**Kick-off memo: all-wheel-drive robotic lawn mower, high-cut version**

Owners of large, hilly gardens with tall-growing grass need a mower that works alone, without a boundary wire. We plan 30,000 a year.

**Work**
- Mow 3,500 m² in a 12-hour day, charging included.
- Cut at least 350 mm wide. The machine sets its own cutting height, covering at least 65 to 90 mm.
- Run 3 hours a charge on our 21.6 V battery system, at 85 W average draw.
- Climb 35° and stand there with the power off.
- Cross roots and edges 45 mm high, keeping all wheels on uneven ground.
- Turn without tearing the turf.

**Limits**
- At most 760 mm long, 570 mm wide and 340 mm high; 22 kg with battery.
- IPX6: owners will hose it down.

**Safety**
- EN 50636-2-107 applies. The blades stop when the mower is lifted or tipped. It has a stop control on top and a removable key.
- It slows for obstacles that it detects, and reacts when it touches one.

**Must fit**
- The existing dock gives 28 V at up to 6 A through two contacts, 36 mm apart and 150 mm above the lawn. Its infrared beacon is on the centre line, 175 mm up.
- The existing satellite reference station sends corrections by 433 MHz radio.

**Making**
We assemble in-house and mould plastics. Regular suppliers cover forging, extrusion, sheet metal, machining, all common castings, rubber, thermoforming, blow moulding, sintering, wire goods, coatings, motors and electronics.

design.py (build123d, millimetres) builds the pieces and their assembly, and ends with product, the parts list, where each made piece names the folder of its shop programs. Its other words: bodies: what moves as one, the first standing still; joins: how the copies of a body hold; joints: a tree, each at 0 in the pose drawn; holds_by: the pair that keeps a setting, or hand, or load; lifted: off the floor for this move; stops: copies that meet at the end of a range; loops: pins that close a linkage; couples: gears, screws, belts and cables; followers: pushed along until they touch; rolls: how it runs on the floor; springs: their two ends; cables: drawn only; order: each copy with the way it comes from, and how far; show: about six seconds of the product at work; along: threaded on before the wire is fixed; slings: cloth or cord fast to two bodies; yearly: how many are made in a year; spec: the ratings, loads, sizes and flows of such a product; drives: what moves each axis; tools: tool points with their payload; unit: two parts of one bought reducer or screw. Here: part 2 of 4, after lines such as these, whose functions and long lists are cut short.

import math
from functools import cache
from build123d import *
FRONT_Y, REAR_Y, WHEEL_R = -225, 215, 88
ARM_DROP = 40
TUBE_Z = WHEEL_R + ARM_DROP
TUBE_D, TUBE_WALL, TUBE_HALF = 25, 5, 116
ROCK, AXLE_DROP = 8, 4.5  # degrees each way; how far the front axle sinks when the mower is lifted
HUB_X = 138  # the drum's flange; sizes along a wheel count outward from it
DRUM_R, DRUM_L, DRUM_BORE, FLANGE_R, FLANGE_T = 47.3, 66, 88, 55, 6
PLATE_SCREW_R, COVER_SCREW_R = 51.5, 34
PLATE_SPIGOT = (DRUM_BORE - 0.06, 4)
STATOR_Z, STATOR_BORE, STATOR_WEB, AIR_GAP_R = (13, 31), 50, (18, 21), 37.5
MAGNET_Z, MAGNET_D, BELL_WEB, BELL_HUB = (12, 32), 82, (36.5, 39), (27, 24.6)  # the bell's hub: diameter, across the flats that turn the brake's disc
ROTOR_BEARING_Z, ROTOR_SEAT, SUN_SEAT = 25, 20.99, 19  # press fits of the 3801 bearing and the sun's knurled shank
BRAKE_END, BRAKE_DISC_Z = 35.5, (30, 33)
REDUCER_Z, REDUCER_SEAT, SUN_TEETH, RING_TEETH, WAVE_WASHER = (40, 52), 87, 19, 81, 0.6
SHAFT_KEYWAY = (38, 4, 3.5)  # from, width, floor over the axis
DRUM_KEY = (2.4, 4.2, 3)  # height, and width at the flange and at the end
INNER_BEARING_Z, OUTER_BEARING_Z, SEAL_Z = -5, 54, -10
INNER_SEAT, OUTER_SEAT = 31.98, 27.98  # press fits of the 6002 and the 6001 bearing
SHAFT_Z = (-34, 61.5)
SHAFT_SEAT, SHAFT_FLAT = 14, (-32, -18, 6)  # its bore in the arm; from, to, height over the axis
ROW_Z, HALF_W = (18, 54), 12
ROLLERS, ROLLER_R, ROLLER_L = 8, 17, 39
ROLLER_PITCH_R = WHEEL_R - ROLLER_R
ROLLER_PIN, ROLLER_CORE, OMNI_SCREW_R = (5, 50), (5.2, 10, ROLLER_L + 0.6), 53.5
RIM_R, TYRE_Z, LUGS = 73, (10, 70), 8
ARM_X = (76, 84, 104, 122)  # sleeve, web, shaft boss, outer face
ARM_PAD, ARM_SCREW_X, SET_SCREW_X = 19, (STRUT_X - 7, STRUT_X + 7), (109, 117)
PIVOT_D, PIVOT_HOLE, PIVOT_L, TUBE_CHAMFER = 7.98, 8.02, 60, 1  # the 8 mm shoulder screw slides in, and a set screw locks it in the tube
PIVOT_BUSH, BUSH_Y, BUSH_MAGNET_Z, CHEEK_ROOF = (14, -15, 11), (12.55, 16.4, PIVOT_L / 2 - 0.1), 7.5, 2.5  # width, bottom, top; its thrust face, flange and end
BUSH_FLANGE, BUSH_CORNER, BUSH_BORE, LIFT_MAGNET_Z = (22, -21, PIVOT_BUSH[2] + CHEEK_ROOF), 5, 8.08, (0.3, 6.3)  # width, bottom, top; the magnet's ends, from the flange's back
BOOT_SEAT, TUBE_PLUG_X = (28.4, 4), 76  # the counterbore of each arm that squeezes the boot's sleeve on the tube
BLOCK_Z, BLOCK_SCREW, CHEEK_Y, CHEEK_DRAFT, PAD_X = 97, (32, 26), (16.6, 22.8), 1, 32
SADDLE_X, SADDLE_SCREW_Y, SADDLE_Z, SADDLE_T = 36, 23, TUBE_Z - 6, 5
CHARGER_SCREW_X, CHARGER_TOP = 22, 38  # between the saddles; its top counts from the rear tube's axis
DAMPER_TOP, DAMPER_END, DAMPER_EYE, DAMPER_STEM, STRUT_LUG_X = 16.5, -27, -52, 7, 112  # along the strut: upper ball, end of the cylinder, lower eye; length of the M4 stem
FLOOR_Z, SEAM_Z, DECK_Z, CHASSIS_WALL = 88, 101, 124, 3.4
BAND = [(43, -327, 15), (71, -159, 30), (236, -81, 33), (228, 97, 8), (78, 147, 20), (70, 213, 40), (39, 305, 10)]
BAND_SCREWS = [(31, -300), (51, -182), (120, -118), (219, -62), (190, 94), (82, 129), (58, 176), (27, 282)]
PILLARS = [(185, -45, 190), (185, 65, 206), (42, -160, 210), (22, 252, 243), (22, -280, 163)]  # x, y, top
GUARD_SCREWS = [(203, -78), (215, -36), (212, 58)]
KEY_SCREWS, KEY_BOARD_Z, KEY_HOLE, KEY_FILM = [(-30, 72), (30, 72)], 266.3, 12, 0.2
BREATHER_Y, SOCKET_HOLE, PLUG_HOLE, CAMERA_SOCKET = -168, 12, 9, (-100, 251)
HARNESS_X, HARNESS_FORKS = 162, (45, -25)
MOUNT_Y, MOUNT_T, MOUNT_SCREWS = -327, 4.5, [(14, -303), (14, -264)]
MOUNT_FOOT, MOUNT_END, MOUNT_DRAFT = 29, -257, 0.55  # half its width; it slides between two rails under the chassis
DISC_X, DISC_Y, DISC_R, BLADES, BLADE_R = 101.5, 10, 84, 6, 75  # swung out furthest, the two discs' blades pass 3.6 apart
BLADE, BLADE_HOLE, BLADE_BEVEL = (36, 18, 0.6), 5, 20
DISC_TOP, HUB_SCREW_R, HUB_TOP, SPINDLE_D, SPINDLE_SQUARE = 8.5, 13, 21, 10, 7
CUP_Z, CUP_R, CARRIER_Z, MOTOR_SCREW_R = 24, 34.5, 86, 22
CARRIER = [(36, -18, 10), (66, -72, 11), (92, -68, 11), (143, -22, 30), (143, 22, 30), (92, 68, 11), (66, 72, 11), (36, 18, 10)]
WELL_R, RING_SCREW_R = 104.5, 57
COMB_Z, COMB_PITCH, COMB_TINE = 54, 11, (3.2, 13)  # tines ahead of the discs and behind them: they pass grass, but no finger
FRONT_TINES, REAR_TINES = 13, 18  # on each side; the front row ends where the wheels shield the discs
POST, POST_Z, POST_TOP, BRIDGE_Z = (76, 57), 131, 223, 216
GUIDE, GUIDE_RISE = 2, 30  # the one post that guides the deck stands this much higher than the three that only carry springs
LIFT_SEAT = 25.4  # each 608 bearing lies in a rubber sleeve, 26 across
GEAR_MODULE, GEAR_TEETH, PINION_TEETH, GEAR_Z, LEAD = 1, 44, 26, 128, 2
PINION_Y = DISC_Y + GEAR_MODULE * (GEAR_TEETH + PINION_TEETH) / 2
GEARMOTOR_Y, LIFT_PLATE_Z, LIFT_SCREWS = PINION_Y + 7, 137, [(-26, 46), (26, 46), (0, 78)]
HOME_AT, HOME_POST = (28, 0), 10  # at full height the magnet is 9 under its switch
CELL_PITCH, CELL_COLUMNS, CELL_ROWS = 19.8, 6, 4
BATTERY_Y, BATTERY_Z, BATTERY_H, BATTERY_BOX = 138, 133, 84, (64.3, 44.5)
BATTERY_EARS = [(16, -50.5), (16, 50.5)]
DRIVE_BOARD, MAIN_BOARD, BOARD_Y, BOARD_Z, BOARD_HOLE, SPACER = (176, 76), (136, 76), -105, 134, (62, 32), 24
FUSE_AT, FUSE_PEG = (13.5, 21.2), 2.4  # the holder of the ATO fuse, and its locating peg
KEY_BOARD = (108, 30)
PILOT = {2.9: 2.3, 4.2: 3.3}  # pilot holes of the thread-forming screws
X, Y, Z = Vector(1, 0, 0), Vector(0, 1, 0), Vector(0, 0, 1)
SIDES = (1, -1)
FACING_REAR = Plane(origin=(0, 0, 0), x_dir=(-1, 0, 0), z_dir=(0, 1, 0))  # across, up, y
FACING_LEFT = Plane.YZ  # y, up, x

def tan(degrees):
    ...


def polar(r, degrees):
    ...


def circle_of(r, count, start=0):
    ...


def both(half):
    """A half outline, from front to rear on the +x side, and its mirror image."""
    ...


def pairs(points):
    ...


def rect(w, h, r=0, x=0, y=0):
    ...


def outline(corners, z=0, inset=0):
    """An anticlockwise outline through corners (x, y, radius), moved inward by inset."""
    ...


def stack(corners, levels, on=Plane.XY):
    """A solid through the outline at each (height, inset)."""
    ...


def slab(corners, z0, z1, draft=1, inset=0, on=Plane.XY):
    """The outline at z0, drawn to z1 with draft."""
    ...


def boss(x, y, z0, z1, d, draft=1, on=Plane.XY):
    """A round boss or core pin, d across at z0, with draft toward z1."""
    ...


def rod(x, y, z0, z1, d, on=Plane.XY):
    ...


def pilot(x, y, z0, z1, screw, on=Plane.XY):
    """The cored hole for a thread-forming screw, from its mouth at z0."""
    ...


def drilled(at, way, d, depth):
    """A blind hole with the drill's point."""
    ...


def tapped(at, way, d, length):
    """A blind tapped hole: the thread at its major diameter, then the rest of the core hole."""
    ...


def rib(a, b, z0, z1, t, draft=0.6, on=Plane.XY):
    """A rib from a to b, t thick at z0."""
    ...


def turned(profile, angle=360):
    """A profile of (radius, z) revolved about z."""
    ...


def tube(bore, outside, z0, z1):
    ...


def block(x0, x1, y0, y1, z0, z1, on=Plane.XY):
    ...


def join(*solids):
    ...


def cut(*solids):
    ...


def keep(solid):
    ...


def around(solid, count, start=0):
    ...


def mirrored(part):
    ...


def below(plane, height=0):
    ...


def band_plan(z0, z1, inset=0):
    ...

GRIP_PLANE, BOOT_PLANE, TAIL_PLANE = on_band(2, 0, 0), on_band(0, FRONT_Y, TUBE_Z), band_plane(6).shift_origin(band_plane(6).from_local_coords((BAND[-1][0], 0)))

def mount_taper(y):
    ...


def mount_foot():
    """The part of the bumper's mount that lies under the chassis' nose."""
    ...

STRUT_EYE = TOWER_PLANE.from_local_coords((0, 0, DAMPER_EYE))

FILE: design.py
@cache
def axle_arm_casting():
    """About the tube's axis; z runs outward, as the mower's x does."""
    sleeve, web, hub, face = ARM_X
    body = [(17, -ARM_DROP - 16, 16), (17, -4, 0), (-17, -4, 0), (-17, -ARM_DROP - 16, 16)]
    with BuildPart() as arm:
        join(boss(0, 0, face, sleeve, 35, 1), slab(body, face, web, 1))
        join(slab(rect(2 * ARM_PAD + 1.4, 15, 2), face, sleeve + 7, 0.6))
        join(slab(rect(7, 9, 2, 0, 14.4), face, sleeve + 13, 0.6).rotate(Axis.Z, 30))  # the raised pad on the sleeve
        join(slab(body, face, sleeve + 2, 1) - rod(sleeve - 2, -24, -20, 20, 2 * (web - sleeve + 2), Plane.ZY) - block(-20, 20, -80, -24, 0, web))  # the sleeve's blend into the leg
        # the lug of the strut's lower eye
        eye = Vector(STRUT_EYE.Y - FRONT_Y, STRUT_EYE.Z - TUBE_Z)
        join(boss(eye.X, eye.Y, face, STRUT_LUG_X, 10, 1.5), rib(tuple(eye * 0.6)[:2], tuple(eye * 0.95)[:2], face, STRUT_LUG_X + 1, 6, 1.5))
        cut(boss(eye.X, eye.Y, STRUT_LUG_X - 1, face + 1, 5.2, 2))
        cut(slab([(13.5, -ARM_DROP - 12.5, 12), (13.5, -13.5, 1), (-13.5, -13.5, 1), (-13.5, -ARM_DROP - 12.5, 12)], sleeve + 1, hub, 1.5, -0.15) - boss(0, 0, face, sleeve, 35, 1))
        cut(slab(rect(26, 13, 1.5, 0, -20.5), face + 1, hub + 3.5, 2) - boss(0, 0, face + 2, hub, 32, -1.5))
        cut(*(slab(rect(3.4, 12, 1.2, s * 12.4, -ARM_DROP + 4), face + 1, face - 9, 2) for s in SIDES))
        cut(*(boss(x, y - ARM_DROP, hub - 1, hub + 9, 3.8, 2.5) for x, y in circle_of(10.9, 4, 45)))  # coring
        cut(boss(0, 0, sleeve - 1, TUBE_HALF + 1.5, TUBE_D - 0.5, 1), boss(0, 0, face + 1, TUBE_HALF, 20, 2))
        cut(boss(0, -ARM_DROP, face + 1, hub - 1, SHAFT_SEAT - 0.6, 1))
        # the boot's seat, and lead-ins for tube and shaft
        d, depth = BOOT_SEAT
        cut(turned([(0, sleeve - 1), (d / 2 + 0.25, sleeve - 1), (d / 2, sleeve + depth), (TUBE_D / 2 + 0.8, sleeve + depth), (TUBE_D / 2 - 0.7, sleeve + depth + 1.5), (0, sleeve + depth + 1.5)]))
        cut(boss(0, -ARM_DROP, face + 0.2, face - 1.4, SHAFT_SEAT + 1.8, 45))
    return arm.part


def axle_arm_holes():
    """Clearance holes for the tube's screws on one side, and the M5 holes of the shaft's set screws."""
    return [Vector(ARM_PAD, 0, x) for x in ARM_SCREW_X], [Vector(0, -ARM_DROP - 16, x) for x in SET_SCREW_X]


@cache
def make_axle_arm_left():
    with BuildPart() as arm:
        join(axle_arm_casting())
        cut(rod(0, 0, ARM_X[0] - 1, TUBE_HALF, TUBE_D + 0.1), rod(0, -ARM_DROP, ARM_X[2] - 1, ARM_X[3] + 1, SHAFT_SEAT))
        cut(block(ARM_PAD, 25, -10, 10, ARM_X[0], ARM_X[3] + 1))
        cut(*(drilled(p, -X, 5.5, 9) for p in axle_arm_holes()[0]), *(drilled(p, Y, 5, 11) for p in axle_arm_holes()[1]))
    return arm.part


def make_axle_arm_right():
    return mirrored(make_axle_arm_left())


def axle_tube():
    """Along x. The arms' M5 screws come from the rear."""
    with BuildPart() as axle:
        with BuildSketch(Plane.YZ):
            Circle(TUBE_D / 2)
            Circle(TUBE_D / 2 - TUBE_WALL, mode=Mode.SUBTRACT)
        extrude(amount=TUBE_HALF, both=True)
        chamfer(axle.edges().filter_by(GeomType.CIRCLE).group_by(SortBy.RADIUS)[-1], TUBE_CHAMFER)
        cut(*(rod(s * x, 0, 0, 15, 5, FACING_REAR) for s in SIDES for x in ARM_SCREW_X))
    return axle.part


def make_front_tube():
    with BuildPart() as axle:
        join(axle_tube())
        cut(rod(0, 0, -15, 15, PIVOT_HOLE, FACING_REAR), rod(0, 0, 0, 15, 5))  # the pivot pin, and M5 for its set screw
    return axle.part


def make_rear_tube():
    with BuildPart() as axle:
        join(axle_tube())
        cut(*(rod(s * x, 0, 0, 15, 5) for s in SIDES for x in (SADDLE_X, CHARGER_SCREW_X)))  # M5 for the saddles' crowns and the charger
    return axle.part


CHEEK_TOP = TUBE_Z + PIVOT_BUSH[2] + CHEEK_ROOF
BUSH_SLOT = rect(PIVOT_BUSH[0] + 0.3, PIVOT_BUSH[2] - PIVOT_BUSH[1] + AXLE_DROP, BUSH_CORNER, 0, TUBE_Z - BLOCK_Z + (PIVOT_BUSH[1] + PIVOT_BUSH[2] - AXLE_DROP) / 2)
PAD_TOP = round(TUBE_Z - TUBE_D / 2 / math.cos(math.radians(ROCK)) - (PAD_X + 5) * tan(ROCK), 1)


@cache
def axle_block_casting():  # z = 0 is its underside
    with BuildPart() as base:
        join(slab(rect(80, 66, 7), 0, 4, 2))
        for s in SIDES:
            y = s * sum(CHEEK_Y) / 2
            cheek = slab([(24, 2, 0), (11, CHEEK_TOP - BLOCK_Z, 4), (-11, CHEEK_TOP - BLOCK_Z, 4), (-24, 2, 0)], y - 5, y + 5, 0, on=FACING_REAR)
            join(cheek & slab(rect(70, CHEEK_Y[1] - CHEEK_Y[0] + 1, 0, 0, y), 2, 50, CHEEK_DRAFT))
            join(boss(s * PAD_X, 0, 3, PAD_TOP - 3 - BLOCK_Z, 13, 3))
            cut(boss(s * PAD_X, 0, -1, PAD_TOP - 6 - BLOCK_Z, 7.5, 4))
        cut(*(boss(x, y, -1, 5, 5.9, 3) for x, y, _ in rect(2 * BLOCK_SCREW[0], 2 * BLOCK_SCREW[1])))
    return base.part


def make_axle_block():
    with BuildPart() as base:
        join(axle_block_casting())
        cut(slab(BUSH_SLOT, -25, 25, 0, on=FACING_REAR))
    return base.part


BUSH_BACK = Plane((0, 0, 0), x_dir=X, z_dir=(0, -tan(CHEEK_DRAFT), 1))


@cache
def pivot_bush_moulding():
    """Carries the pivot pin and a magnet, and slides down its slot when the mower is lifted. z runs along the pin from the flange's back.
    The long bore takes the wheels' torque from the pin, and the tall flange, which runs dry, puts it on the cheek."""
    thrust, back, end = BUSH_Y
    face, tip, (floor, mouth) = thrust - back, end - back, LIFT_MAGNET_Z
    body, flange = (rect(width, high - low, BUSH_CORNER, 0, (high + low) / 2) for width, low, high in (PIVOT_BUSH, BUSH_FLANGE))
    with BuildPart() as bush:
        join(slab(body, -0.5, tip, 0.55, -0.02), slab(flange, 1, face, 2) & below(BUSH_BACK))
        cut(boss(0, 0, face, tip, BUSH_BORE - 0.2, 0.55))
        cut(rod(0, BUSH_MAGNET_Z, floor, tip, 3.85), boss(0, BUSH_MAGNET_Z, tip, mouth, 4.2, 1.5))
        cut(slab(rect(8.4, 6, 1.5, 0, -9.2), tip, -1.5), boss(0, BUSH_MAGNET_Z, face, mouth, 3), *(boss(s * 4.4, 5.6, tip, -2, 2.6, 0.55) for s in SIDES))  # coring
    return bush.part


def make_pivot_bush():
    with BuildPart() as bush:
        join(pivot_bush_moulding())
        cut(rod(0, 0, -PIVOT_L, PIVOT_L, BUSH_BORE))
    return bush.part


BOOT_FACE = Plane((0, 0, 0), z_dir=(BOOT_PLANE.z_dir.Y, 0, BOOT_PLANE.z_dir.X))


BOOT, BOOT_SLEEVE = rect(48, 52, 10), ARM_X[0] + BOOT_SEAT[1] - BOOT_PLANE.origin.X - 0.3
BOOT_PLEATS = [(-7, 0), (5.2, 0.3), (7.2, 5), (8, 5), (9.6, 1.8), (11.2, 1.8), (12.8, 6.6), (13.6, 6.6), (14.8, 4.2), (16.4, 4.2), (17, 8.5)]  # along the tube, inset
BOOT_ROOM = [(-8, 1.9), (4.4, 2), (6.6, 5.9), (8.6, 5.9), (10.1, 2.8), (10.7, 2.8), (12.2, 7.5), (14.2, 7.5), (15.3, 5.3), (15.6, 5.3), (16.1, 8.6)]


def boot_core():
    return stack(BOOT, BOOT_ROOM) + rod(0, 0, 0, BOOT_SLEEVE, TUBE_D - 0.6)


def make_boot():
    """Thin square pleats, then a sleeve that the arm squeezes on the tube; z runs along the tube from the band's face."""
    with BuildPart() as boot:
        join(stack(BOOT, BOOT_PLEATS), rod(0, 0, BOOT_PLEATS[-1][0] - 0.5, BOOT_SLEEVE, BOOT_SEAT[0] + 0.6))
        cut(boot_core(), below(BOOT_FACE, 0.2))
    return boot.part


SADDLE_FOOT, SADDLE_TOP = SADDLE_Z - TUBE_Z, TUBE_D / 2 + SADDLE_T


def saddle_plan():
    return slab(rect(16, 58, 4), SADDLE_FOOT, SADDLE_TOP + 1, 2)


def make_saddle():
    """A cap over the rear tube; a screw through its crown carries the wheels' torque. z = 0 is the tube's axis."""
    foot, top, seat = SADDLE_FOOT, SADDLE_TOP, TUBE_D + 0.2
    with BuildPart() as saddle:
        join(block(-10, 10, -30, 30, foot, foot + SADDLE_T), slab([(17, foot), (16, top, 11.5), (-16, top, 11.5), (-17, foot)], -10, 10, 0, on=FACING_LEFT))
        keep(saddle_plan())
        cut(rod(0, -0.1, -10, 10, seat, FACING_LEFT), slab(rect(20, seat), 0.5, foot - 1, -2))
        cut(boss(0, 0, top + 0.1, 8, 5.3, -3), *(boss(0, s * SADDLE_SCREW_Y, foot - 1, foot + SADDLE_T + 1, 5.4, -2) for s in SIDES))
    return saddle.part


# ---- Wheels; z runs outward from the drum's flange
DRUM_TAPER = 0.7


def drum_at(z):
    """The cast drum's radius, and the width of its keys."""
    share = (z - FLANGE_T) / (DRUM_L - FLANGE_T)
    return round(DRUM_R - DRUM_TAPER * share, 2), round(DRUM_KEY[1] + (DRUM_KEY[2] - DRUM_KEY[1]) * share, 2)


def drum_keys(play, z0, z1):
    section = lambda z: outline(rect(5, drum_at(z)[1] + 2 * play, 0.5, drum_at(z)[0] + DRUM_KEY[0] + play - 2.5), z)
    return around(Solid.make_loft([section(z0), section(z1)], ruled=True), 4, 180 / ROLLERS / 2)


def keyways(z0, z1, seat):
    """For a ring that begins at seat on the drum."""
    r, width = drum_at(seat)
    return around(slab(rect(6, width + 0.4, 0, r + DRUM_KEY[0] - 2.7), z0, z1, 0.55), 2 * ROLLERS, 180 / ROLLERS / 2)


@cache
def hub_drum_casting():
    end = DRUM_L - 3.5
    with BuildPart() as drum:
        join(turned([(0, -0.5), (FLANGE_R + 0.4, -0.5), (FLANGE_R + 0.2, FLANGE_T), (DRUM_R, FLANGE_T), (DRUM_R - DRUM_TAPER, DRUM_L), (0, DRUM_L)]))
        join(*drum_keys(0, FLANGE_T - 1, DRUM_L))
        room = turned([(0, -1), (DRUM_BORE / 2 - 0.3, -1), (DRUM_BORE / 2 - 1.2, REDUCER_Z[1] - 0.3), (41.5, REDUCER_Z[1] - 0.3), (41.2, end), (17.6, end), (17.3, OUTER_BEARING_Z), (13.6, OUTER_BEARING_Z), (13.3, OUTER_BEARING_Z + 7.7), (11, OUTER_BEARING_Z + 7.7), (10.9, end), (0, end)])
        cut(room.cut(*(boss(x, y, DRUM_L, DRUM_L - 11, 9, 3) for x, y in circle_of(COVER_SCREW_R, 6))))
        cut(*(boss(x, y, DRUM_L + 1, DRUM_L - 6, 3.2, 2.5) for x, y in circle_of(COVER_SCREW_R, 6)))
    return drum.part


def make_hub_drum():
    with BuildPart() as drum:
        join(hub_drum_casting())
        # seats of the side plate, the reducer and a 6001 bearing
        cut(turned([(0, -1), (60, -1), (60, 0), (DRUM_BORE / 2 + 0.5, 0), (DRUM_BORE / 2, 0.5), (DRUM_BORE / 2, REDUCER_Z[0] - 0.5),
                    (REDUCER_SEAT / 2, REDUCER_Z[0]), (REDUCER_SEAT / 2, REDUCER_Z[1]), (0, REDUCER_Z[1])]), tube(2 * FLANGE_R, 120, -1, FLANGE_T + 1))
        cut(turned([(0, OUTER_BEARING_Z - 1), (14.5, OUTER_BEARING_Z - 1), (14.5, OUTER_BEARING_Z), (OUTER_SEAT / 2, OUTER_BEARING_Z + 0.5), (OUTER_SEAT / 2, OUTER_BEARING_Z + 8), (0, OUTER_BEARING_Z + 8)]))
        cut(*(tapped((x, y, DRUM_L), -Z, 4, 6.5) for x, y in circle_of(COVER_SCREW_R, 6)), *(rod(x, y, -1, FLANGE_T + 1, 3) for x, y in circle_of(PLATE_SCREW_R, 6, 30)))
    return drum.part


@cache
def hub_plate_casting():
    spigot = DRUM_BORE / 2 + 0.3
    with BuildPart() as plate:
        join(turned([(8.6, -12), (16, -12), (16.3, -8), (19.3, -7), (19.5, -3), (38, -3), (38.2, -5), (41, -5), (41.2, -3.5), (FLANGE_R - 0.2, -3.5), (FLANGE_R, 0.4), (spigot + 0.2, 0.4), (spigot, 4),
                     (41.2, 4), (41, 0), (19.5, 0), (19.3, 4), (15.7, 4), (15.3, INNER_BEARING_Z + 0.3), (12.7, INNER_BEARING_Z + 0.3), (12.4, SEAL_Z + 0.3), (8.8, SEAL_Z + 0.3)]))
        join(*around(rib((18, 0), (33, 0), -2, -9, 2.6, 2) & turned([(15, 0), (15, -8), (19, -7), (34, -3.5), (34, 0)]), 12))
        cut(*(boss(x, y, -4, 1, 3.8, 2) for x, y in circle_of(PLATE_SCREW_R, 6, 30)))
        cut(turned([(45.2, 1), (45.5, -1.15), (47.4, -1.15), (47.7, 1)]))  # O-ring groove
    return plate.part


def make_hub_plate():
    spigot, top = PLATE_SPIGOT[0] / 2, PLATE_SPIGOT[1]
    with BuildPart() as plate:
        join(hub_plate_casting())
        # spigot and face, and the seats of a 6002 bearing and the lip seal
        cut(turned([(spigot - 1.5, top + 1), (spigot, top - 0.5), (spigot, 0), (60, 0), (60, top + 1)]))
        cut(turned([(0, top + 1), (17.5, top + 1), (INNER_SEAT / 2, top - 0.5), (INNER_SEAT / 2, INNER_BEARING_Z), (13, INNER_BEARING_Z), (13, SEAL_Z), (0, SEAL_Z)]))
    return plate.part


@cache
def rotor_bell_casting():
    (mouth, floor), (web, top), (hub, flats), r = MAGNET_Z, BELL_WEB, BELL_HUB, MAGNET_D / 2
    with BuildPart() as bell:
        join(turned([(r - 0.3, mouth), (r + 2.1, mouth), (r + 1.7, top - 1.5), (r + 0.2, top), (SUN_SEAT / 2 - 0.5, top), (SUN_SEAT / 2 - 0.3, ROTOR_BEARING_Z + 6.7), (ROTOR_SEAT / 2 - 0.5, ROTOR_BEARING_Z + 6.7),
                     (ROTOR_SEAT / 2 - 0.3, ROTOR_BEARING_Z), (12, ROTOR_BEARING_Z), (12, web), (r - 2.3, web), (r - 1.4, web - 1), (r - 1.3, floor - 0.3), (r - 0.7, floor - 0.3)]))
        drive = boss(0, 0, web + 0.5, ROTOR_BEARING_Z, hub + 0.2, 1) & slab(rect(flats + 0.2, 40), web + 0.5, ROTOR_BEARING_Z, 1)
        join(drive - rod(0, 0, 0, top, 22))
    return bell.part

def make_rotor_bell():
    (mouth, floor), r, low = MAGNET_Z, MAGNET_D / 2, ROTOR_BEARING_Z
    with BuildPart() as bell:
        join(rotor_bell_casting())
        # seats of the magnet ring, the bearing and the sun
        cut(turned([(20, mouth - 1), (r + 1.4, mouth - 1), (r, mouth + 0.4), (r, floor), (20, floor)]))
        cut(turned([(0, low - 1), (ROTOR_SEAT / 2 + 1.4, low - 1), (ROTOR_SEAT / 2, low + 0.4), (ROTOR_SEAT / 2, low + 7), (SUN_SEAT / 2, low + 7), (SUN_SEAT / 2, BELL_WEB[1] + 1), (0, BELL_WEB[1] + 1)]))
    return bell.part


# Diameter and end of each step: the arm's seat, the 6002's, the collar, the stator's knurled seat, and that of rotor, reducer and 6001.
# The bearings' inner rings stand still and slide on; a wave washer takes up their play
SHAFT_STEPS = [(SHAFT_SEAT - 0.02, ARM_X[3] - HUB_X), (14.98, INNER_BEARING_Z + 9), (20, STATOR_WEB[0]), (17.04, ROTOR_BEARING_Z), (11.98, SHAFT_Z[1])]
SHAFT_LEADS = (0.25, 1.5, 1.2)  # the cone that leads the lip seal on: height, length; the chamfer that leads the stator on
SHAFT_BORE, SHAFT_PORT = (6.5, 52), (5, 17, 6, 1.5)  # the lead's way: diameter, depth; the slot's ends, width and floor


def make_hub_shaft():
    (arm, arm_to), (seat, seat_to), (collar, collar_to), (stator, stator_to), (end, end_to) = ((d / 2, to) for d, to in SHAFT_STEPS)
    (rise, run, lead), start = SHAFT_LEADS, SHAFT_Z[0]
    profile = [(0, start), (arm - 0.5, start), (arm, start + 0.5), (arm, arm_to), (seat - rise, arm_to), (seat, arm_to + run), (seat, seat_to), (collar, seat_to), (collar, collar_to),
               (stator, collar_to), (stator, stator_to - lead), (stator - lead, stator_to), (end, stator_to), (end, end_to - 0.5), (end - 0.5, end_to), (0, end_to)]
    with BuildPart() as shaft:
        join(turned(profile))
        cut(drilled((0, 0, SHAFT_Z[0]), Z, *SHAFT_BORE))
        start, end, width, floor = SHAFT_PORT
        with BuildSketch(Plane.XZ.offset(floor)):
            with Locations((0, (start + end) / 2)):
                SlotOverall(end - start, width, rotation=90)
        extrude(amount=10, mode=Mode.SUBTRACT)
        start, width, floor = SHAFT_KEYWAY
        with BuildSketch(Plane.XZ.offset(floor)):
            with Locations((0, SHAFT_Z[1])):
                SlotOverall(2 * (SHAFT_Z[1] - start), width, rotation=90)
        extrude(amount=10, mode=Mode.SUBTRACT)
        cut(block(-8, 8, -9, -SHAFT_FLAT[2], *SHAFT_FLAT[:2]))
    return shaft.part


def roller_r(t):
    """The barrel that keeps the wheel round."""
    return math.sqrt(WHEEL_R**2 - t**2) - ROLLER_PITCH_R


def make_roller():
    half, groove = ROLLER_L / 2, 1.5
    with BuildPart() as roller:
        with BuildSketch(Plane.XZ):
            with BuildLine():
                ThreePointArc((roller_r(half - 2), 2 - half), (ROLLER_R, 0), (roller_r(half - 2), half - 2))
                Polyline((roller_r(half - 2), half - 2), (12.8, half), (5, half), (5, -half), (12.8, -half), (roller_r(half - 2), 2 - half))
            make_face()
        revolve(axis=Axis.Z)
        for t in (-12.5, -7.5, -2.5, 2.5, 7.5, 12.5):  # grooves, each in four arcs
            arc = turned([(roller_r(t) - 1.6, t - groove / 2 + 0.1), (18, t - groove / 2), (18, t + groove / 2), (roller_r(t) - 1.6, t + groove / 2 - 0.1)])
            cut(arc.cut(block(-20, 20, -1, 1, -20, 20), block(-1, 1, -20, 20, -20, 20)))
    return roller.part


def make_roller_core():  # its ends are the thrust faces
    bore, outside, length = ROLLER_CORE
    with BuildPart() as core:
        join(tube(bore, outside, -length / 2, length / 2))
    return core.part


def roller_place(k):
    """Roller k of a row whose middle plane is z = 0; its own z is its axis."""
    return Rot(0, 0, 360 / ROLLERS * k) * Pos(ROLLER_PITCH_R, 0, 0) * Rot(-90, 0, 0)


def omni_screws():
    """Every other spoke is screwed; two screws come from each side."""
    return circle_of(OMNI_SCREW_R, 4, 180 / ROLLERS)


def pin_seats():
    return [roller_place(k) * rod(0, 0, -ROLLER_PIN[1] / 2 - 0.2, ROLLER_PIN[1] / 2 + 0.2, ROLLER_PIN[0]) for k in range(ROLLERS)]


def spoke_ring_half(row):
    """Half of a row's spoke ring, with the bore and keyways of its place on the drum; z = 0 is the joint with its twin."""
    gap, pitch, seat = ROLLER_L / 2 + 0.6, 180 / ROLLERS, ROW_Z[row] - HALF_W
    r = drum_at(seat)[0]
    flank = lambda r: (r * math.sin(math.radians(pitch)) - gap) / math.cos(math.radians(pitch))
    wedge = lambda tip, z, less: Wire.make_polygon([(x, y, z) for x, y in ((50, -3.2 + less), (60, -flank(60) + less), (tip - 3, -flank(tip - 3) + less), (tip, -3), (tip, 3), (tip - 3, flank(tip - 3) - less), (60, flank(60) - less), (50, 3.2 - less))])
    spoke = Solid.make_loft([wedge(83, 0, 0), wedge(81.8, 3.6, 0.05), wedge(78.5, 6.2, 0.1), wedge(74, 7.4, 0.15), wedge(64.5, HALF_W - 1, 0.2)], ruled=True)
    with BuildPart() as half:
        join(turned([(r + 0.05, 0), (r + 4.8, 0), (r + 4.6, HALF_W), (r + 0.17, HALF_W)]), *around(spoke, ROLLERS, pitch))
        join(*(boss(x, y, 0, HALF_W, 8.6, 1) for x, y in omni_screws()))
        cut(*keyways(HALF_W + 1, -1, seat))
        for r0, w0, r1, w1, depth in ((59.5, 1, 66, 2.6, 7.5), (65, 2, 70.5, 3.2, 5.5), (70, 1.2, 78.5, 2, 3.8)):  # coring
            cut(*around(slab([(r0, -w0), (r1, -w1), (r1, w1), (r0, w0)], -1, depth, 1), ROLLERS, pitch))
        cut(*pin_seats(), *(boss(x, y, -1, 8.5, 3.4, 1) for x, y in circle_of(OMNI_SCREW_R - 1, 4, 3 * pitch)))
        for k, (x, y) in enumerate(omni_screws()):
            cut(pilot(x, y, 0, 10.5, 2.9) if k % 2 else boss(x, y, HALF_W - 2, -1, 3.4, 0.6))
            if k % 2 == 0:
                cut(boss(x, y, HALF_W - 2.8, HALF_W + 1, 5.9, -1))
    return half.part


def make_omni_half():
    return spoke_ring_half(0)


def make_outer_omni_half():
    return spoke_ring_half(1)


def make_row_spacer():
    length, seat = ROW_Z[1] - ROW_Z[0] - 2 * HALF_W, ROW_Z[0] + HALF_W
    r = drum_at(seat)[0]
    with BuildPart() as spacer:
        join(turned([(r + 0.1, 0), (r + 4.6, 0), (r + 4.4, length), (r + 0.25, length)]))
        cut(*keyways(length + 1, -1, seat))
    return spacer.part


def rim_r(z):
    return RIM_R - (z - TYRE_Z[0]) * tan(0.8)


def tyre_keys(grow):
    return around(Solid.make_loft([outline(rect(6, 9 + grow, 1, RIM_R + grow / 2), TYRE_Z[0] - 1), outline(rect(6, 7.6 + grow, 1, RIM_R - 0.9 + grow / 2), DRUM_L)], ruled=True), LUGS)


def make_rear_rim():
    web = DRUM_L - 2.5
    with BuildPart() as rim:
        join(turned([(DRUM_R + 0.3, FLANGE_T), (RIM_R + 5, FLANGE_T), (RIM_R + 4.9, TYRE_Z[0]), (RIM_R, TYRE_Z[0]), (rim_r(DRUM_L), DRUM_L), (DRUM_R - 0.4, DRUM_L)]), *tyre_keys(0))
        room = turned([(50.6, FLANGE_T - 1), (RIM_R - 2, FLANGE_T - 1), (rim_r(web) - 2.2, web), (51.2, web)])
        cut(room.cut(*around(rib((48, 0), (RIM_R, 0), web + 1, FLANGE_T + 4, 2.4, 0.55), LUGS, 180 / LUGS), *around(slab(rect(6, 9, 1, 49.6), web + 1, FLANGE_T, 0.55), 4, 180 / ROLLERS / 2)))
        cut(*drum_keys(0.2, FLANGE_T - 1, DRUM_L + 0.1))
    return rim.part


def make_rear_tyre():
    z0, z1 = TYRE_Z
    band = lambda top: [(RIM_R + 4, z0), (top - 4, z0), (top, z0 + 9), (top, z1 - 17), (top - 6.5, z1 - 4), (RIM_R + 3.5, z1 - 4)]
    with BuildPart() as tyre:
        join(turned([(RIM_R, z0), (78.5, z0), (81.5, z0 + 9), (81.5, z1 - 15), (76, z1), (57, z1), (57, DRUM_L), (rim_r(DRUM_L), DRUM_L)]))
        lug = slab([(76, -8, 0), (WHEEL_R + 1, -4.5, 0), (WHEEL_R + 1, 4.5, 0), (76, 8, 0)], z0, z1, 0) & turned(band(WHEEL_R))
        fin = rib((78, 0), (WHEEL_R, 0), z0, z1, 3.6, 0) & turned(band(84.5))
        join(*around(lug, LUGS), *(f for k in range(6) for f in around(fin, LUGS, 10.5 + 4.8 * k)))
        cut(*tyre_keys(0))
    return tyre.part


COVER_SEAT = 3  # under the screw heads


def make_wheel_cover():
    """z = 0 lies on the drum's end."""
    with BuildPart() as cover:
        join(turned([(0, 10), (27, 10), (27.6, 9), (39.5, 5.8), (41, 3.4), (43, 3.4), (43.5, 2.2), (47.5, 2.2), (55.5, 9), (56, 9), (56.1, 8), (61.7, 8), (62, 4),
                     (59.8, 4), (59.7, 6), (55.3, 6), (51.3, 2.5), (51, 0), (40.4, 0), (38, 3.9), (26.5, 7), (26, 7.8), (0, 7.8)]))
        for x, y in circle_of(COVER_SCREW_R, 6):
            join(boss(x, y, 8.5, 0, 11.8, 1) & turned([(0, 0), (40.5, 0), (39, 5.5), (27, 8.6), (0, 8.6)]))
            cut(boss(x, y, COVER_SEAT, 11, 8.4, -3), rod(x, y, -1, 4, 4.5))
    return cover.part


def make_trim_ring():
    with BuildPart() as ring:
        join(turned([(56.2, 0), (60.6, 0), (60.3, 1.6), (59.8, 2), (57, 2), (56.5, 1.6)]))
    return ring.part


# ---- Chassis
DISCS = [(s * DISC_X, DISC_Y) for s in SIDES]
POSTS = [(x, DISC_Y + y) for x, y, _ in rect(2 * POST[0], 2 * POST[1])]
RING_SCREWS = [(s * (DISC_X + x), DISC_Y + y) for s in SIDES for x, y in circle_of(RING_SCREW_R, 4)]
BOARD_SCREWS = [(x, y) for x, y, _ in rect(2 * BOARD_HOLE[0], 2 * BOARD_HOLE[1], 0, 0, BOARD_Y)]
BLOCK_SCREWS = [(x, y) for x, y, _ in rect(2 * BLOCK_SCREW[0], 2 * BLOCK_SCREW[1], 0, 0, FRONT_Y)]
SADDLE_SCREWS = [(x, y) for x, y, _ in rect(2 * SADDLE_X, 2 * SADDLE_SCREW_Y, 0, 0, REAR_Y)]
BATTERY_SCREWS = [(x, BATTERY_Y + y) for x, y in pairs(BATTERY_EARS)]
LOWER_BEARING_Z, PILLAR_ROOF = 119, 3


def well(grow, z0, z1):
    return slab(rect(2 * (DISC_X + WELL_R), 2 * WELL_R, WELL_R - 1, 0, DISC_Y), z0, z1, 1.2, -grow)


def comb():
    """Tines along the well's front and rear rim, down past the lowest cut."""
    tines, (thick, long) = [], COMB_TINE
    reach = lambda x: math.sqrt((WELL_R + 0.5) ** 2 - max(x - DISC_X, 0) ** 2)
    for k in range(REAR_TINES):
        x = (k + 0.5) * COMB_PITCH
        near = reach(x - thick / 2)
        far = max(near + long, reach(x - COMB_PITCH) + 2)
        section = lambda z, t, y: outline(rect(t, y - near, 0.8, x, (y + near) / 2), z)
        tine = Solid.make_loft([section(FLOOR_Z + 1, thick, far), section(COMB_Z, thick - 0.8, far - 4).translate(Y * 0.5)], ruled=True)
        rows = [tine, tine.mirror(Plane.XZ)] if k < FRONT_TINES else [tine]
        tines += [Pos(0, DISC_Y) * twin for half in rows for twin in (half, half.mirror(Plane.YZ))]
    return tines


def make_chassis():
    floor, roof = FLOOR_Z + CHASSIS_WALL, DECK_Z - CHASSIS_WALL
    with BuildPart() as tub:
        join(band_plan(FLOOR_Z, SEAM_Z))
        cut(slab(both(BAND), SEAM_Z + 1, floor, 1.5, 9))
        # the gasket's groove, and the coring under it
        cut(slab(both(BAND), SEAM_Z + 1, SEAM_Z - 5, 1, 3.2) - slab(both(BAND), SEAM_Z + 2, SEAM_Z - 6, -1, 7.2))
        cut(slab(both(BAND), FLOOR_Z - 1, SEAM_Z - 7.5, 1, 3.4) - slab(both(BAND), FLOOR_Z - 2, SEAM_Z - 7, -1, 7.1))
        join(well(CHASSIS_WALL, FLOOR_Z, DECK_Z))
        # pillars for the shell's screws
        join(*(boss(x, y, top + 3, FLOOR_Z + 1, 13.9, -0.8) for x, y, top in pairs(PILLARS)))
        cut(*(boss(x, y, top, top + 3.1, 9.2, -18) for x, y, top in pairs(PILLARS)))  # funnels that lead the shell's bosses in
        # bosses: x, y, top, diameter
        bosses = [*((x, y, SEAM_Z, 9) for x, y in pairs(BAND_SCREWS)), *((x, y, SEAM_Z + 3, 8.5) for x, y in pairs([*GUARD_SCREWS, *MOUNT_SCREWS])),
                  *((x, y, BLOCK_Z, 11) for x, y in BLOCK_SCREWS), *((x, y, SADDLE_Z, 10.5) for x, y in SADDLE_SCREWS), *((x, y, BOARD_Z, 7.5) for x, y in BOARD_SCREWS),
                  *((x, y, BATTERY_Z, 8.5) for x, y in BATTERY_SCREWS), *((x, y, POST_Z, 11.5) for x, y in POSTS), *((x, y, LIFT_PLATE_Z, 8.5) for x, y in LIFT_SCREWS)]
        join(*(boss(x, y, top, FLOOR_Z + 1, d, -0.6) for x, y, top, d in bosses))
        # cradles of the rear tube, and ribs
        for s in SIDES:
            for x in (SADDLE_X - 4, SADDLE_X + 4):
                join(rib((s * x, REAR_Y - SADDLE_SCREW_Y + 1), (s * x, REAR_Y + SADDLE_SCREW_Y - 1), FLOOR_Z + 1, TUBE_Z - 7, 2.7))
            join(rib((s * 14, -290), (s * 14, -90), FLOOR_Z + 1, BLOCK_Z - 0.5, 2))
            join(rib((s * 16, 90), (s * 16, 186), FLOOR_Z + 1, BATTERY_Z - 0.5, 2.6))
            for y in HARNESS_FORKS:  # they keep the leads off the cutting deck
                join(*(rib((s * HARNESS_X + x, y - 5), (s * HARNESS_X + x, y + 5), DECK_Z - 1, DECK_Z + 28, 2.6) for x in (-3.6, 3.6)))
        cut(rod(REAR_Y, TUBE_Z, -60, 60, TUBE_D + 0.4, FACING_LEFT), rod(0, BREATHER_Y, FLOOR_Z - 1, floor + 1, 10))
        cut(well(0, FLOOR_Z - 1, roof))
        join(*comb())
        # rails of the bumper's mount
        rail = lambda s, y: (s * (MOUNT_FOOT + 1.6 - mount_taper(y)), y)
        join(*(rib(rail(s, MOUNT_Y + 11), rail(s, MOUNT_END - 2), FLOOR_Z + 0.5, FLOOR_Z - MOUNT_T, 3, 1) for s in SIDES))
        # the lift screw's lower bearing, a 608
        join(boss(0, DISC_Y, roof + 1, LOWER_BEARING_Z - 2.5, 30.4, 1), boss(0, DISC_Y, DECK_Z - 1, LOWER_BEARING_Z + 7.5, 30.4, 1))
        cut(rod(0, DISC_Y, LOWER_BEARING_Z, 130, LIFT_SEAT), boss(0, DISC_Y, LOWER_BEARING_Z + 1, LOWER_BEARING_Z - 0.7, 17, 3))
        # openings of the cutting motors, with bosses under the clamp rings' screws
        join(*(boss(x, y, z0, z1, 7, 2) for x, y in RING_SCREWS for z0, z1 in ((DECK_Z - 1, DECK_Z + 2), (roof + 1, roof - 2.9))))
        cut(*(boss(x, y, roof - 1, DECK_Z + 1, 92, -1) for x, y in DISCS), *(rod(x, y, DECK_Z + 3, roof - 1.6, PILOT[2.9]) for x, y in RING_SCREWS))
        for x, y, top in pairs(PILLARS):
            cut(boss(x, y, top - PILLAR_ROOF, FLOOR_Z - 1, 9.2, -0.8), rod(x, y, top - 5, top + 1, 4.6))
        holes = [*((x, y, SEAM_Z, 11, PILOT[4.2]) for x, y in pairs(BAND_SCREWS)), *((x, y, BLOCK_Z, 7.4, 6) for x, y in BLOCK_SCREWS), *((x, y, SADDLE_Z, 8.5, 6) for x, y in SADDLE_SCREWS),
                 *((x, y, BOARD_Z, 8, 4) for x, y in BOARD_SCREWS), *((x, y, BATTERY_Z, 10.6, PILOT[4.2]) for x, y in BATTERY_SCREWS), *((x, y, POST_Z, 8, 6) for x, y in POSTS),
                 *((x, y, LIFT_PLATE_Z, 13, PILOT[4.2]) for x, y in LIFT_SCREWS)]
        cut(*(pilot(x, y, top + 1, top - depth, 4.2) if d == PILOT[4.2] else rod(x, y, top + 1, top - depth, d) for x, y, top, depth, d in holes))
        # the tall bosses that stand on the floor are cored from below
        cut(*(boss(x, y, FLOOR_Z - 1, top - depth - 2, d + 1.2, 0.6) for x, y, top, depth, d in holes if top > SEAM_Z and abs(y - DISC_Y) > WELL_R))
        join(*(boss(x, y, FLOOR_Z + 1, FLOOR_Z - 1, 8.5) - mount_foot() for x, y in pairs(MOUNT_SCREWS)))
        cut(*(pilot(x, y, FLOOR_Z - 1, FLOOR_Z + 14, 4.2) for x, y in pairs([*GUARD_SCREWS, *MOUNT_SCREWS])))
    return tub.part


def make_gasket():  # drawn at its free height
    with BuildPart() as gasket:
        join(slab(both(BAND), 0, 6, 0.6, 3.85))
        cut(slab(both(BAND), -1, 7, -0.6, 6.55))
    return gasket.part


# ---- Cutting deck
def make_blade():
    length, width, t = BLADE
    with BuildPart() as blade:
        with BuildSketch(Plane.YZ):
            Trapezoid(width, t, BLADE_BEVEL, align=(Align.CENTER, Align.MIN))
        extrude(amount=length / 2, both=True)
        with Locations((BLADE_HOLE, 0), (-BLADE_HOLE, 0)):
            Hole(3.1)
    return blade.part


BLADE_SCREW = [(0, -7.2), (1.7, -7.2), (2, -6.8), (2, -1.2), (3, -1.2), (3, 0), (5, 0), (5, 1.8), (4.2, 2.6), (0, 2.6)]  # M4, shoulder, head
BLADE_SOCKET = (3, 1.8)  # across flats, deep
BLADE_RELIEF, POST_RELIEF = (3.1, -2.1, -1.2), (4, -1.1, 0)  # at the threads' ends: diameter, from, to


def make_blade_screw():
    with BuildPart() as screw:
        join(turned(BLADE_SCREW))
        cut(tube(BLADE_RELIEF[0], 8, *BLADE_RELIEF[1:]))
        with BuildSketch(Plane.XY.offset(BLADE_SCREW[-1][1])):
            RegularPolygon(BLADE_SOCKET[0] / 2, 6, major_radius=False)
        extrude(amount=-BLADE_SOCKET[1], mode=Mode.SUBTRACT)
    return screw.part


def make_cutting_disc():
    under = DISC_TOP - 2.5
    with BuildPart() as disc:
        join(turned([(7.1, under), (44, under), (56, 3), (DISC_R, 3), (DISC_R - 0.1, 8), (DISC_R - 2, 8), (DISC_R - 2.1, 5.5), (56.3, 5.5), (44.3, DISC_TOP), (7.1, DISC_TOP)]))
        for x, y in circle_of(BLADE_R, BLADES):
            join(boss(x, y, 3.2, 1.2, 12, 10), boss(x, y, 4, 9.2, 9.6, 2))
            cut(rod(x, y, 0, 8, 5))
        cut(*(rod(x, y, 0, 10, 4.5) for x, y in circle_of(HUB_SCREW_R, 3, 60)))
    return disc.part


DISC_HUB = [(SPINDLE_SQUARE / 2, DISC_TOP - 2.5), (6.5, DISC_TOP - 2.5), (7, DISC_TOP - 2), (7, DISC_TOP), (18, DISC_TOP), (18, DISC_TOP + 5.5), (10, DISC_TOP + 5.5), (10, HUB_TOP - 0.5), (9.5, HUB_TOP), (SPINDLE_SQUARE / 2, HUB_TOP)]
HUB_SQUARE = SPINDLE_SQUARE + 0.04


def make_disc_hub():
    """The shaft's square turns it, and a screw in the shaft's end draws it up to the shoulder."""
    with BuildPart() as hub:
        join(turned(DISC_HUB))
        cut(*(rod(x, y, 0, 16, 4) for x, y in circle_of(HUB_SCREW_R, 3, 60)), slab(rect(HUB_SQUARE, HUB_SQUARE), 0, HUB_TOP + 1, 0))
    return hub.part


GUIDES = [(x, y) for x, y, _ in rect(2 * POST[0], 2 * POST[1])]
SLEEVE_Z, BUSH_L, MOTOR_SEAL_R = (CARRIER_Z - 9, CARRIER_Z + 25), 10, 27.75
RISES = [GUIDE_RISE * (k == GUIDE) for k in range(len(GUIDES))]


def nut_section(play):
    return rect(14 + 2 * play, 16 + 2 * play, 4)


@cache
def cutter_carrier_casting():
    top, plan = CARRIER_Z + 3, both(CARRIER)
    with BuildPart() as carrier:
        join(slab(plan, CARRIER_Z, top + 6, 2))
        cut(slab(plan, top + 7, top, 3, 2.6))
        for s in SIDES:
            join(boss(s * DISC_X, 0, CUP_Z, CARRIER_Z + 1, 2 * CUP_R, -1))
            cut(boss(s * DISC_X, 0, CUP_Z + 3, top + 1, 2 * CUP_R - 5.6, -1.1), boss(s * DISC_X, 0, CUP_Z - 1, CUP_Z + 4, 26.2, -2))
            cut(*(boss(s * DISC_X + x, y, CUP_Z - 1, CUP_Z + 4, 4.4, -2) for x, y in circle_of(MOTOR_SCREW_R, 4, 45)))
            cut(Pos(s * DISC_X, 0, CUP_Z + 3) * turned([(MOTOR_SEAL_R + r, z) for r, z in ((-1.25, 1), (-0.95, -1.15), (0.95, -1.15), (1.25, 1))]))  # O-ring groove
            join(*(rib((s * 37, j * 8), (s * 64, j * 24), top - 1, top + 5, 2.6, 2) for j in SIDES))
        for (x, y), rise in zip(GUIDES, RISES):
            join(boss(x, y, CARRIER_Z + 1, SLEEVE_Z[0], 14.2, 1.5), boss(x, y, CARRIER_Z + 1, SLEEVE_Z[1] + rise, 14.2, 0.6 if rise else 1))
            cut(boss(x, y, SLEEVE_Z[1] + rise + 1, SLEEVE_Z[0] - 1, 9.6, 0.8 if rise else 1.2))
        cut(slab(nut_section(0.5), CARRIER_Z - 1, top + 1, -1.5), boss(*HOME_AT, top - 1, top + 1, 10.2, -2))
    return carrier.part


def make_cutter_carrier():
    with BuildPart() as carrier:
        join(cutter_carrier_casting())
        cut(*(rod(x, y, SLEEVE_Z[0] - 1, SLEEVE_Z[1] + rise + 1, 10) for (x, y), rise in zip(GUIDES, RISES)))
    return carrier.part


POST_L, POST_SLOT = POST_TOP - POST_Z, (1.2, 1.5)  # the slot takes a driver
GUIDE_POST, SPRING_POST = (7.9, POST_L + GUIDE_RISE), (7, POST_L)  # diameter, length; the spring posts have 1 of play, so that their places need not be exact


def post_profile(d, length):
    return [(0, -7), (2.1, -7), (2.5, -6.5), (2.5, 0), (d / 2, 0), (d / 2, length - 0.4), (d / 2 - 0.4, length), (0, length)]  # M5 below


def deck_post(d, length):
    with BuildPart() as post:
        join(turned(post_profile(d, length)))
        cut(tapped((0, 0, length), -Z, 4, 9), tube(POST_RELIEF[0], 9, *POST_RELIEF[1:]), slab(rect(10, POST_SLOT[0]), length - POST_SLOT[1], length + 1, 0))
    return post.part


def make_guide_post():
    return deck_post(*GUIDE_POST)


def make_spring_post():
    return deck_post(*SPRING_POST)


ENCODER_SCREW_X, BRIDGE_H = 18, 9.5


def make_bridge():
    plan = both([(18, -20, 12), (87.4, -82.6, 11.4), (87.4, 82.6, 11.4), (18, 20, 12)])
    windows = [[(44, -12, 5), (74, -42, 5), (74, 42, 5), (44, 12, 5)], [(-44, 12, 5), (-74, 42, 5), (-74, -42, 5), (-44, -12, 5)]]
    with BuildPart() as bridge:
        join(slab(plan, 0, BRIDGE_H))
        cut(slab(plan, BRIDGE_H + 1, 2.5, 1, 2.2))
        join(*(rib((i * 10.5, j * 6), (i * 68, j * 50.5), 2, BRIDGE_H - 1, 1.8) for i in SIDES for j in SIDES), *(rib((s * 75, y), (s * 86, y), 2, BRIDGE_H, 1.8) for s in SIDES for y in (-24, 0, 24)))
        for window in windows:
            join(slab(window, 2, BRIDGE_H, 1, -2.2))
            cut(slab(window, -1, BRIDGE_H + 1, -1))
        join(boss(0, 0, 2, BRIDGE_H, 30.4), *(boss(s * ENCODER_SCREW_X, 0, 2, BRIDGE_H, 6.6) for s in SIDES))
        cut(rod(0, 0, -1, 7.3, LIFT_SEAT), boss(0, 0, 6, BRIDGE_H + 1, 17.5, 1))  # seat of a 608 bearing
        join(boss(*HOME_AT, 1, -HOME_POST, 13), *(boss(x, y, 2, BRIDGE_H, 22) for x, y in GUIDES))  # the home switch's post, and the springs' sockets
        cut(boss(*HOME_AT, 4, 2.5 - HOME_POST, 8.4), *(boss(x, y, POST_TOP - BRIDGE_Z, -1, 17.4, -1) for x, y in GUIDES))
        join(boss(*GUIDES[GUIDE], BRIDGE_H - 1, BRIDGE_H + GUIDE_RISE, 19.6))  # the guide post's tower
        cut(boss(*GUIDES[GUIDE], 0, POST_TOP - BRIDGE_Z + GUIDE_RISE, 15.2))
        cut(*(rod(s * ENCODER_SCREW_X, 0, BRIDGE_H + 1, 2, PILOT[2.9]) for s in SIDES), *(rod(x, y, 0, BRIDGE_H + rise + 1, 4.5) for (x, y), rise in zip(GUIDES, RISES)))
    return bridge.part


def gear_outline(teeth):
    """Involute teeth of 20 degrees with 0.15 backlash; a tooth stands on +x."""
    r = GEAR_MODULE * teeth / 2
    base, root, tip = r * math.cos(math.radians(20)), r - 1.25 * GEAR_MODULE, r + GEAR_MODULE
    involute = lambda radius: math.degrees(math.tan(a := math.acos(min(base / radius, 1))) - a)
    half = lambda radius: math.degrees((math.pi * GEAR_MODULE / 2 - 0.15) / 2 / r) + involute(r) - involute(radius)
    edges = []
    for k in range(teeth):
        mid = 360 * k / teeth
        up, down = ([Vector(*polar(q, mid + s * half(q))) for q in (root, r, tip)] for s in (-1, 1))
        edges += [Edge.make_three_point_arc(*up), Edge.make_line(up[2], down[2]), Edge.make_three_point_arc(*down[::-1]), Edge.make_line(down[0], Vector(*polar(root, mid + 360 / teeth - half(root))))]
    return Face(Wire(edges))


def spur_gear(teeth, bore, flats, hub, collar):
    """Flats carry its torque; hub and collar keep it between its neighbours."""
    with BuildPart() as gear:
        extrude(gear_outline(teeth), amount=6, dir=Z)
        cut(boss(0, 0, 7, 2.6, GEAR_MODULE * teeth - 7.5, 3))
        join(boss(0, 0, 1, hub, bore + 4.6, 1), boss(0, 0, 1, -collar, bore + 3.4, 2))
        cut(rod(0, 0, -collar - 1, hub + 1, bore - 0.08) & block(flats[0] + 0.04, flats[1] - 0.04, -9, 9, -9, 12), boss(0, 0, 0, -collar - 1, bore + 0.2, -2))
    return gear.part


def make_lift_gear():
    return spur_gear(GEAR_TEETH, 9, (-4, 4), 7, GEAR_Z - LOWER_BEARING_Z - 7)


def make_lift_pinion():
    return spur_gear(PINION_TEETH, 6, (-4, 2.5), 7, 3)


GEARMOTOR_SCREWS = [(x, GEARMOTOR_Y + y) for x, y in (polar(15.5, a) for a in (0, 90, 180))]
LIFT_PLATE = [(33, 33, 4), (33, 56, 6), (7, 86, 6), (-7, 86, 6), (-33, 56, 6), (-33, 33, 4)]
LIFT_PLATE_HOLES = [(0, PINION_Y, 12.2), *((x, y, 3.4) for x, y in GEARMOTOR_SCREWS), *((x, y, 4.6) for x, y in LIFT_SCREWS)]


def make_lift_plate():
    with BuildPart() as plate:
        with BuildSketch():
            add(Face(outline(LIFT_PLATE)))
            for x, y, d in LIFT_PLATE_HOLES:
                with Locations((x, y)):
                    Circle(d / 2, mode=Mode.SUBTRACT)
        extrude(amount=1.5)
    return plate.part


BELLOWS_COLLAR, BELLOWS_LOOP, BELLOWS_WALL = -13, (40, 13, 3), 1  # the loop's middle and its inside radius


def make_bellows():
    """A rolling sleeve of 45 Shore A: z = 0 is the chassis' deck; a ring presses the flange's bead, and a clamp holds the collar on the carrier's cup."""
    r, z, inner = BELLOWS_LOOP
    outer, grip = inner + BELLOWS_WALL, CUP_R + 0.25
    with BuildPart() as bellows:
        with BuildSketch(Plane.XZ):
            with BuildLine():
                Polyline((r + inner, z), (r + inner + 0.3, 0), (52.5, 0), (52.5, 2), (49.8, 2), (49.3, 2.5), (48.7, 2.5), (48.2, 2), (r + outer + 0.3, 2), (r + outer, z))
                Polyline((r - outer, z), (grip + 0.5, BELLOWS_COLLAR + 6), (grip, BELLOWS_COLLAR + 5), (grip, BELLOWS_COLLAR), (grip + 1.7, BELLOWS_COLLAR), (r - inner, z))
                CenterArc((r, z), inner, 0, 180)
                CenterArc((r, z), outer, 0, 180)
            make_face()
        revolve(axis=Axis.Z)
    return bellows.part


CLAMP_RING_BORE, CLAMP_RING_T = 91, 2
CLAMP_RING = [p for k in range(4) for p in ((*polar(62, 90 * k - 5), 3), (*polar(62, 90 * k + 5), 3), (*polar(53.2, 90 * k + 7), 2), (*polar(56.5, 90 * k + 26), 50), (*polar(56.5, 90 * k + 64), 50), (*polar(53.2, 90 * k + 83), 2))]


def make_clamp_ring():
    with BuildPart() as ring:
        with BuildSketch():
            add(Face(outline(CLAMP_RING)))
            Circle(CLAMP_RING_BORE / 2, mode=Mode.SUBTRACT)
            with PolarLocations(RING_SCREW_R, 4):
                Circle(1.7, mode=Mode.SUBTRACT)
        extrude(amount=CLAMP_RING_T)
    return ring.part


# ---- Battery and boards
CELLS = [((i - (CELL_COLUMNS - 1) / 2) * CELL_PITCH, (j - (CELL_ROWS - 1) / 2) * CELL_PITCH) for i in range(CELL_COLUMNS) for j in range(CELL_ROWS)]
HOLDER_POSTS, CELL_Z, CELL_L = [(x, y) for x, y, _ in rect(4 * CELL_PITCH, 76.6)], 5.5, 65
BATTERY_PLAN, BATTERY_PORT = rect(2 * BATTERY_BOX[0], 2 * BATTERY_BOX[1], 6), (45, -24)
STRIPS = {"Link strip": (32, 66), "End strip": (12, 66)}


def make_battery_box():
    """Open below; z = 0 is its rim."""
    with BuildPart() as box:
        join(slab(BATTERY_PLAN, 0, BATTERY_H, 0.6), *(slab(rect(13, 14, 3, x, y - math.copysign(1, y)), 0, 3) for x, y in pairs(BATTERY_EARS)))
        cut(slab(BATTERY_PLAN, 0, BATTERY_H - 2, 0.6, 2), *(rod(x, y, -1, 4, 4.6) for x, y in pairs(BATTERY_EARS)), rod(*BATTERY_PORT, BATTERY_H - 3, BATTERY_H + 1, 15))
    return box.part


def make_battery_floor():
    with BuildPart() as floor:
        join(slab(BATTERY_PLAN, 0, 2, 0.6, 2))
    return floor.part


def make_cell_holder():
    """z = 0 is the face toward the cells' ends."""
    with BuildPart() as holder:
        join(slab(rect(121.6, 82.4, 11), 0, -7, 1), *(boss(x, y, -1, 4, 5.8, 1) for x, y in HOLDER_POSTS))
        cut(*(boss(x, y, 0.01, -8, 18.55, -0.6) for x, y in CELLS), *(pilot(x, y, 4, -8, 2.9) for x, y in HOLDER_POSTS))
        cut(*(boss(i * CELL_PITCH, j * CELL_PITCH, 1, -8, 6.4, -1) for i in range(-2, 3) for j in range(-1, 2)))
        cut(*(boss(*p, 1, -8, 3.2, -1) for k in range(-1, 2) for s in SIDES for p in ((k * CELL_PITCH, s * 37.3), (s * 57, k * CELL_PITCH))))
    return holder.part


def cell_strip(name):
    with BuildPart() as strip:
        with BuildSketch():
            RectangleRounded(*STRIPS[name], 2)
            with GridLocations(1, 2 * CELL_PITCH, 1, 2):
                Circle(2, mode=Mode.SUBTRACT)
        extrude(amount=0.3)
    return strip.part


def make_link_strip():
    return cell_strip("Link strip")


def make_end_strip():
    return cell_strip("End strip")

def bare_board(size, holes):
    with BuildPart() as board:
        with BuildSketch():
            RectangleRounded(*size, 3)
            with Locations(*holes):
                Circle(1.6, mode=Mode.SUBTRACT)
        extrude(amount=1.6)
    return board.part


BOARD_HOLES = [(x, y - BOARD_Y) for x, y in BOARD_SCREWS]
KEY_BOARD_Y = 74


def make_drive_board():
    with BuildPart() as board:
        join(bare_board(DRIVE_BOARD, BOARD_HOLES))
        cut(rod(*FUSE_AT, -1, 3, FUSE_PEG))
    return board.part


def make_main_board():
    return bare_board(MAIN_BOARD, BOARD_HOLES)


def make_key_board():
    return bare_board(KEY_BOARD, [(x, y - KEY_BOARD_Y) for x, y in KEY_SCREWS])


# ---- Bought parts, to their catalogue sizes
def solid_of(*solids, less=()):
    with BuildPart() as part:
        join(*solids)
        if less:
            cut(*less)
    return part.part


def hexagon(flats, z0, z1):
    return slab(circle_of(flats / math.sqrt(3), 6), z0, z1, 0)


def make_screw(kind, d, length):
    """ISO 4762 cap, ISO 7380 button or thread-forming pan head screw."""
    if kind == "TAPPING":
        r, h = {2.9: (2.75, 2.4), 4.2: (4, 3.5)}[d]
        body = turned([(0, -length), (0.1 * d, -length), (d / 2, 0.8 * d - length), (d / 2, 0), (r, 0), (r, 0.58 * h), (0.65 * r, h), (0, h)])
        return solid_of(body, less=[block(-r / 2, r / 2, -d / 10, d / 10, h / 2, h), block(-d / 10, d / 10, -r / 2, r / 2, h / 2, h)])
    r, h, key = {"ISO4762": {3: (2.75, 3, 2.5), 4: (3.5, 4, 3), 5: (4.25, 5, 4)}, "ISO7380": {3: (2.85, 1.65, 2), 4: (3.8, 2.2, 2.5), 5: (4.75, 2.75, 3)}}[kind][d]
    head = [(r, 0.9 * h), (0.9 * r, h)] if kind == "ISO4762" else [(r, 0.15 * h), (0.9 * r, 0.4 * h), (0.42 * r + 0.2, h)]
    return solid_of(turned([(0, -length), (0.38 * d, -length), (d / 2, 0.12 * d - length), (d / 2, 0), (r, 0), *head, (0, h)]), less=[hexagon(key * 0.96, 0.45 * h, h + 1)])


def make_set_screw(d, length):
    return solid_of(turned([(0, -length), (0.38 * d, -length), (d / 2, 0.12 * d - length), (d / 2, 0), (0, 0)]), less=[hexagon(d / 2, -0.45 * d, 1)])


def make_ring(bore, outside, z0, z1):
    return solid_of(tube(bore, outside, z0, z1))


def make_dowel(d, length):
    return solid_of(turned([(0, 0), (0.4 * d, 0), (d / 2, 0.1 * d), (d / 2, length - 0.1 * d), (0.4 * d, length), (0, length)]))


def make_bearing(bore, outside, width):
    """Inner and outer ring."""
    middle = bore + 0.32 * (outside - bore)
    return make_ring(bore, middle, 0, width), make_ring(middle + 0.1, outside, 0, width)


def make_stator():
    """Laminations with their windings and three Hall sensors, on a dished hub that is pressed on the shaft."""
    (z0, z1), (web, floor), r, gap = STATOR_Z, STATOR_WEB, STATOR_BORE / 2, AIR_GAP_R
    body = turned([(8.5, web), (r, web), (r, z0), (r + 2, z0), (r + 2.5, z0 - 4.5), (gap - 2.5, z0 - 4.5), (gap - 2, z0), (gap, z0), (gap, z1), (gap - 2, z1), (gap - 2.5, z1 + 4.5), (r + 2.5, z1 + 4.5), (r + 2, z1),
                   (r, z1), (r, floor), (12, floor), (12, ROTOR_BEARING_Z - 1), (8.5, ROTOR_BEARING_Z - 1)])
    return solid_of(body, less=around(block(gap - 2, gap + 1, -1, 1, z0 - 1, z1 + 1), 24))


def make_hub_brake():
    """Springs press its disc until the coil is fed."""
    return solid_of(tube(BELL_HUB[0] + 1.5, STATOR_BORE + 0.04, STATOR_WEB[1], BRAKE_END), less=[tube(20, 44, BRAKE_DISC_Z[0] - 0.1, BRAKE_DISC_Z[1] + 0.1)])


def make_hub_brake_disc():
    hub, flats = BELL_HUB
    return solid_of(rod(0, 0, *BRAKE_DISC_Z, 43.8), less=[rod(0, 0, 0, 40, hub + 0.15) & block(-flats / 2 - 0.07, flats / 2 + 0.07, -20, 20, 0, 40)])


def make_reducer():
    """Sun; carrier with four planets, keyed on the shaft; ring gear with its grease cover. Module 1; the teeth aren't drawn."""
    (z0, z1), (start, width, floor), tip, ring = REDUCER_Z, SHAFT_KEYWAY, SUN_TEETH / 2 + 1, RING_TEETH / 2 - 1
    sun = solid_of(tube(14.4, SUN_SEAT + 0.04, ROTOR_BEARING_Z + 8, BELL_WEB[1]), tube(14.4, 2 * tip, BELL_WEB[1], z1 - 3.5))
    carrier = solid_of(turned([(6, ROTOR_BEARING_Z + 7), (7, ROTOR_BEARING_Z + 7), (7, z1 - 3), (tip + 0.2, z1 - 3), (tip + 0.2, z0 + 1), (ring - 0.2, z0 + 1), (ring - 0.2, z1), (8.5, z1),
                               (8.5, OUTER_BEARING_Z - WAVE_WASHER), (6, OUTER_BEARING_Z - WAVE_WASHER)]), block(0.02 - width / 2, width / 2 - 0.02, -6.5, -floor - 0.2, start + width / 2, z1))
    return sun, carrier, solid_of(tube(2 * ring, REDUCER_SEAT + 0.08, z0, z1), tube(2 * tip + 1, 2 * ring + 1, z0, z0 + 0.6))
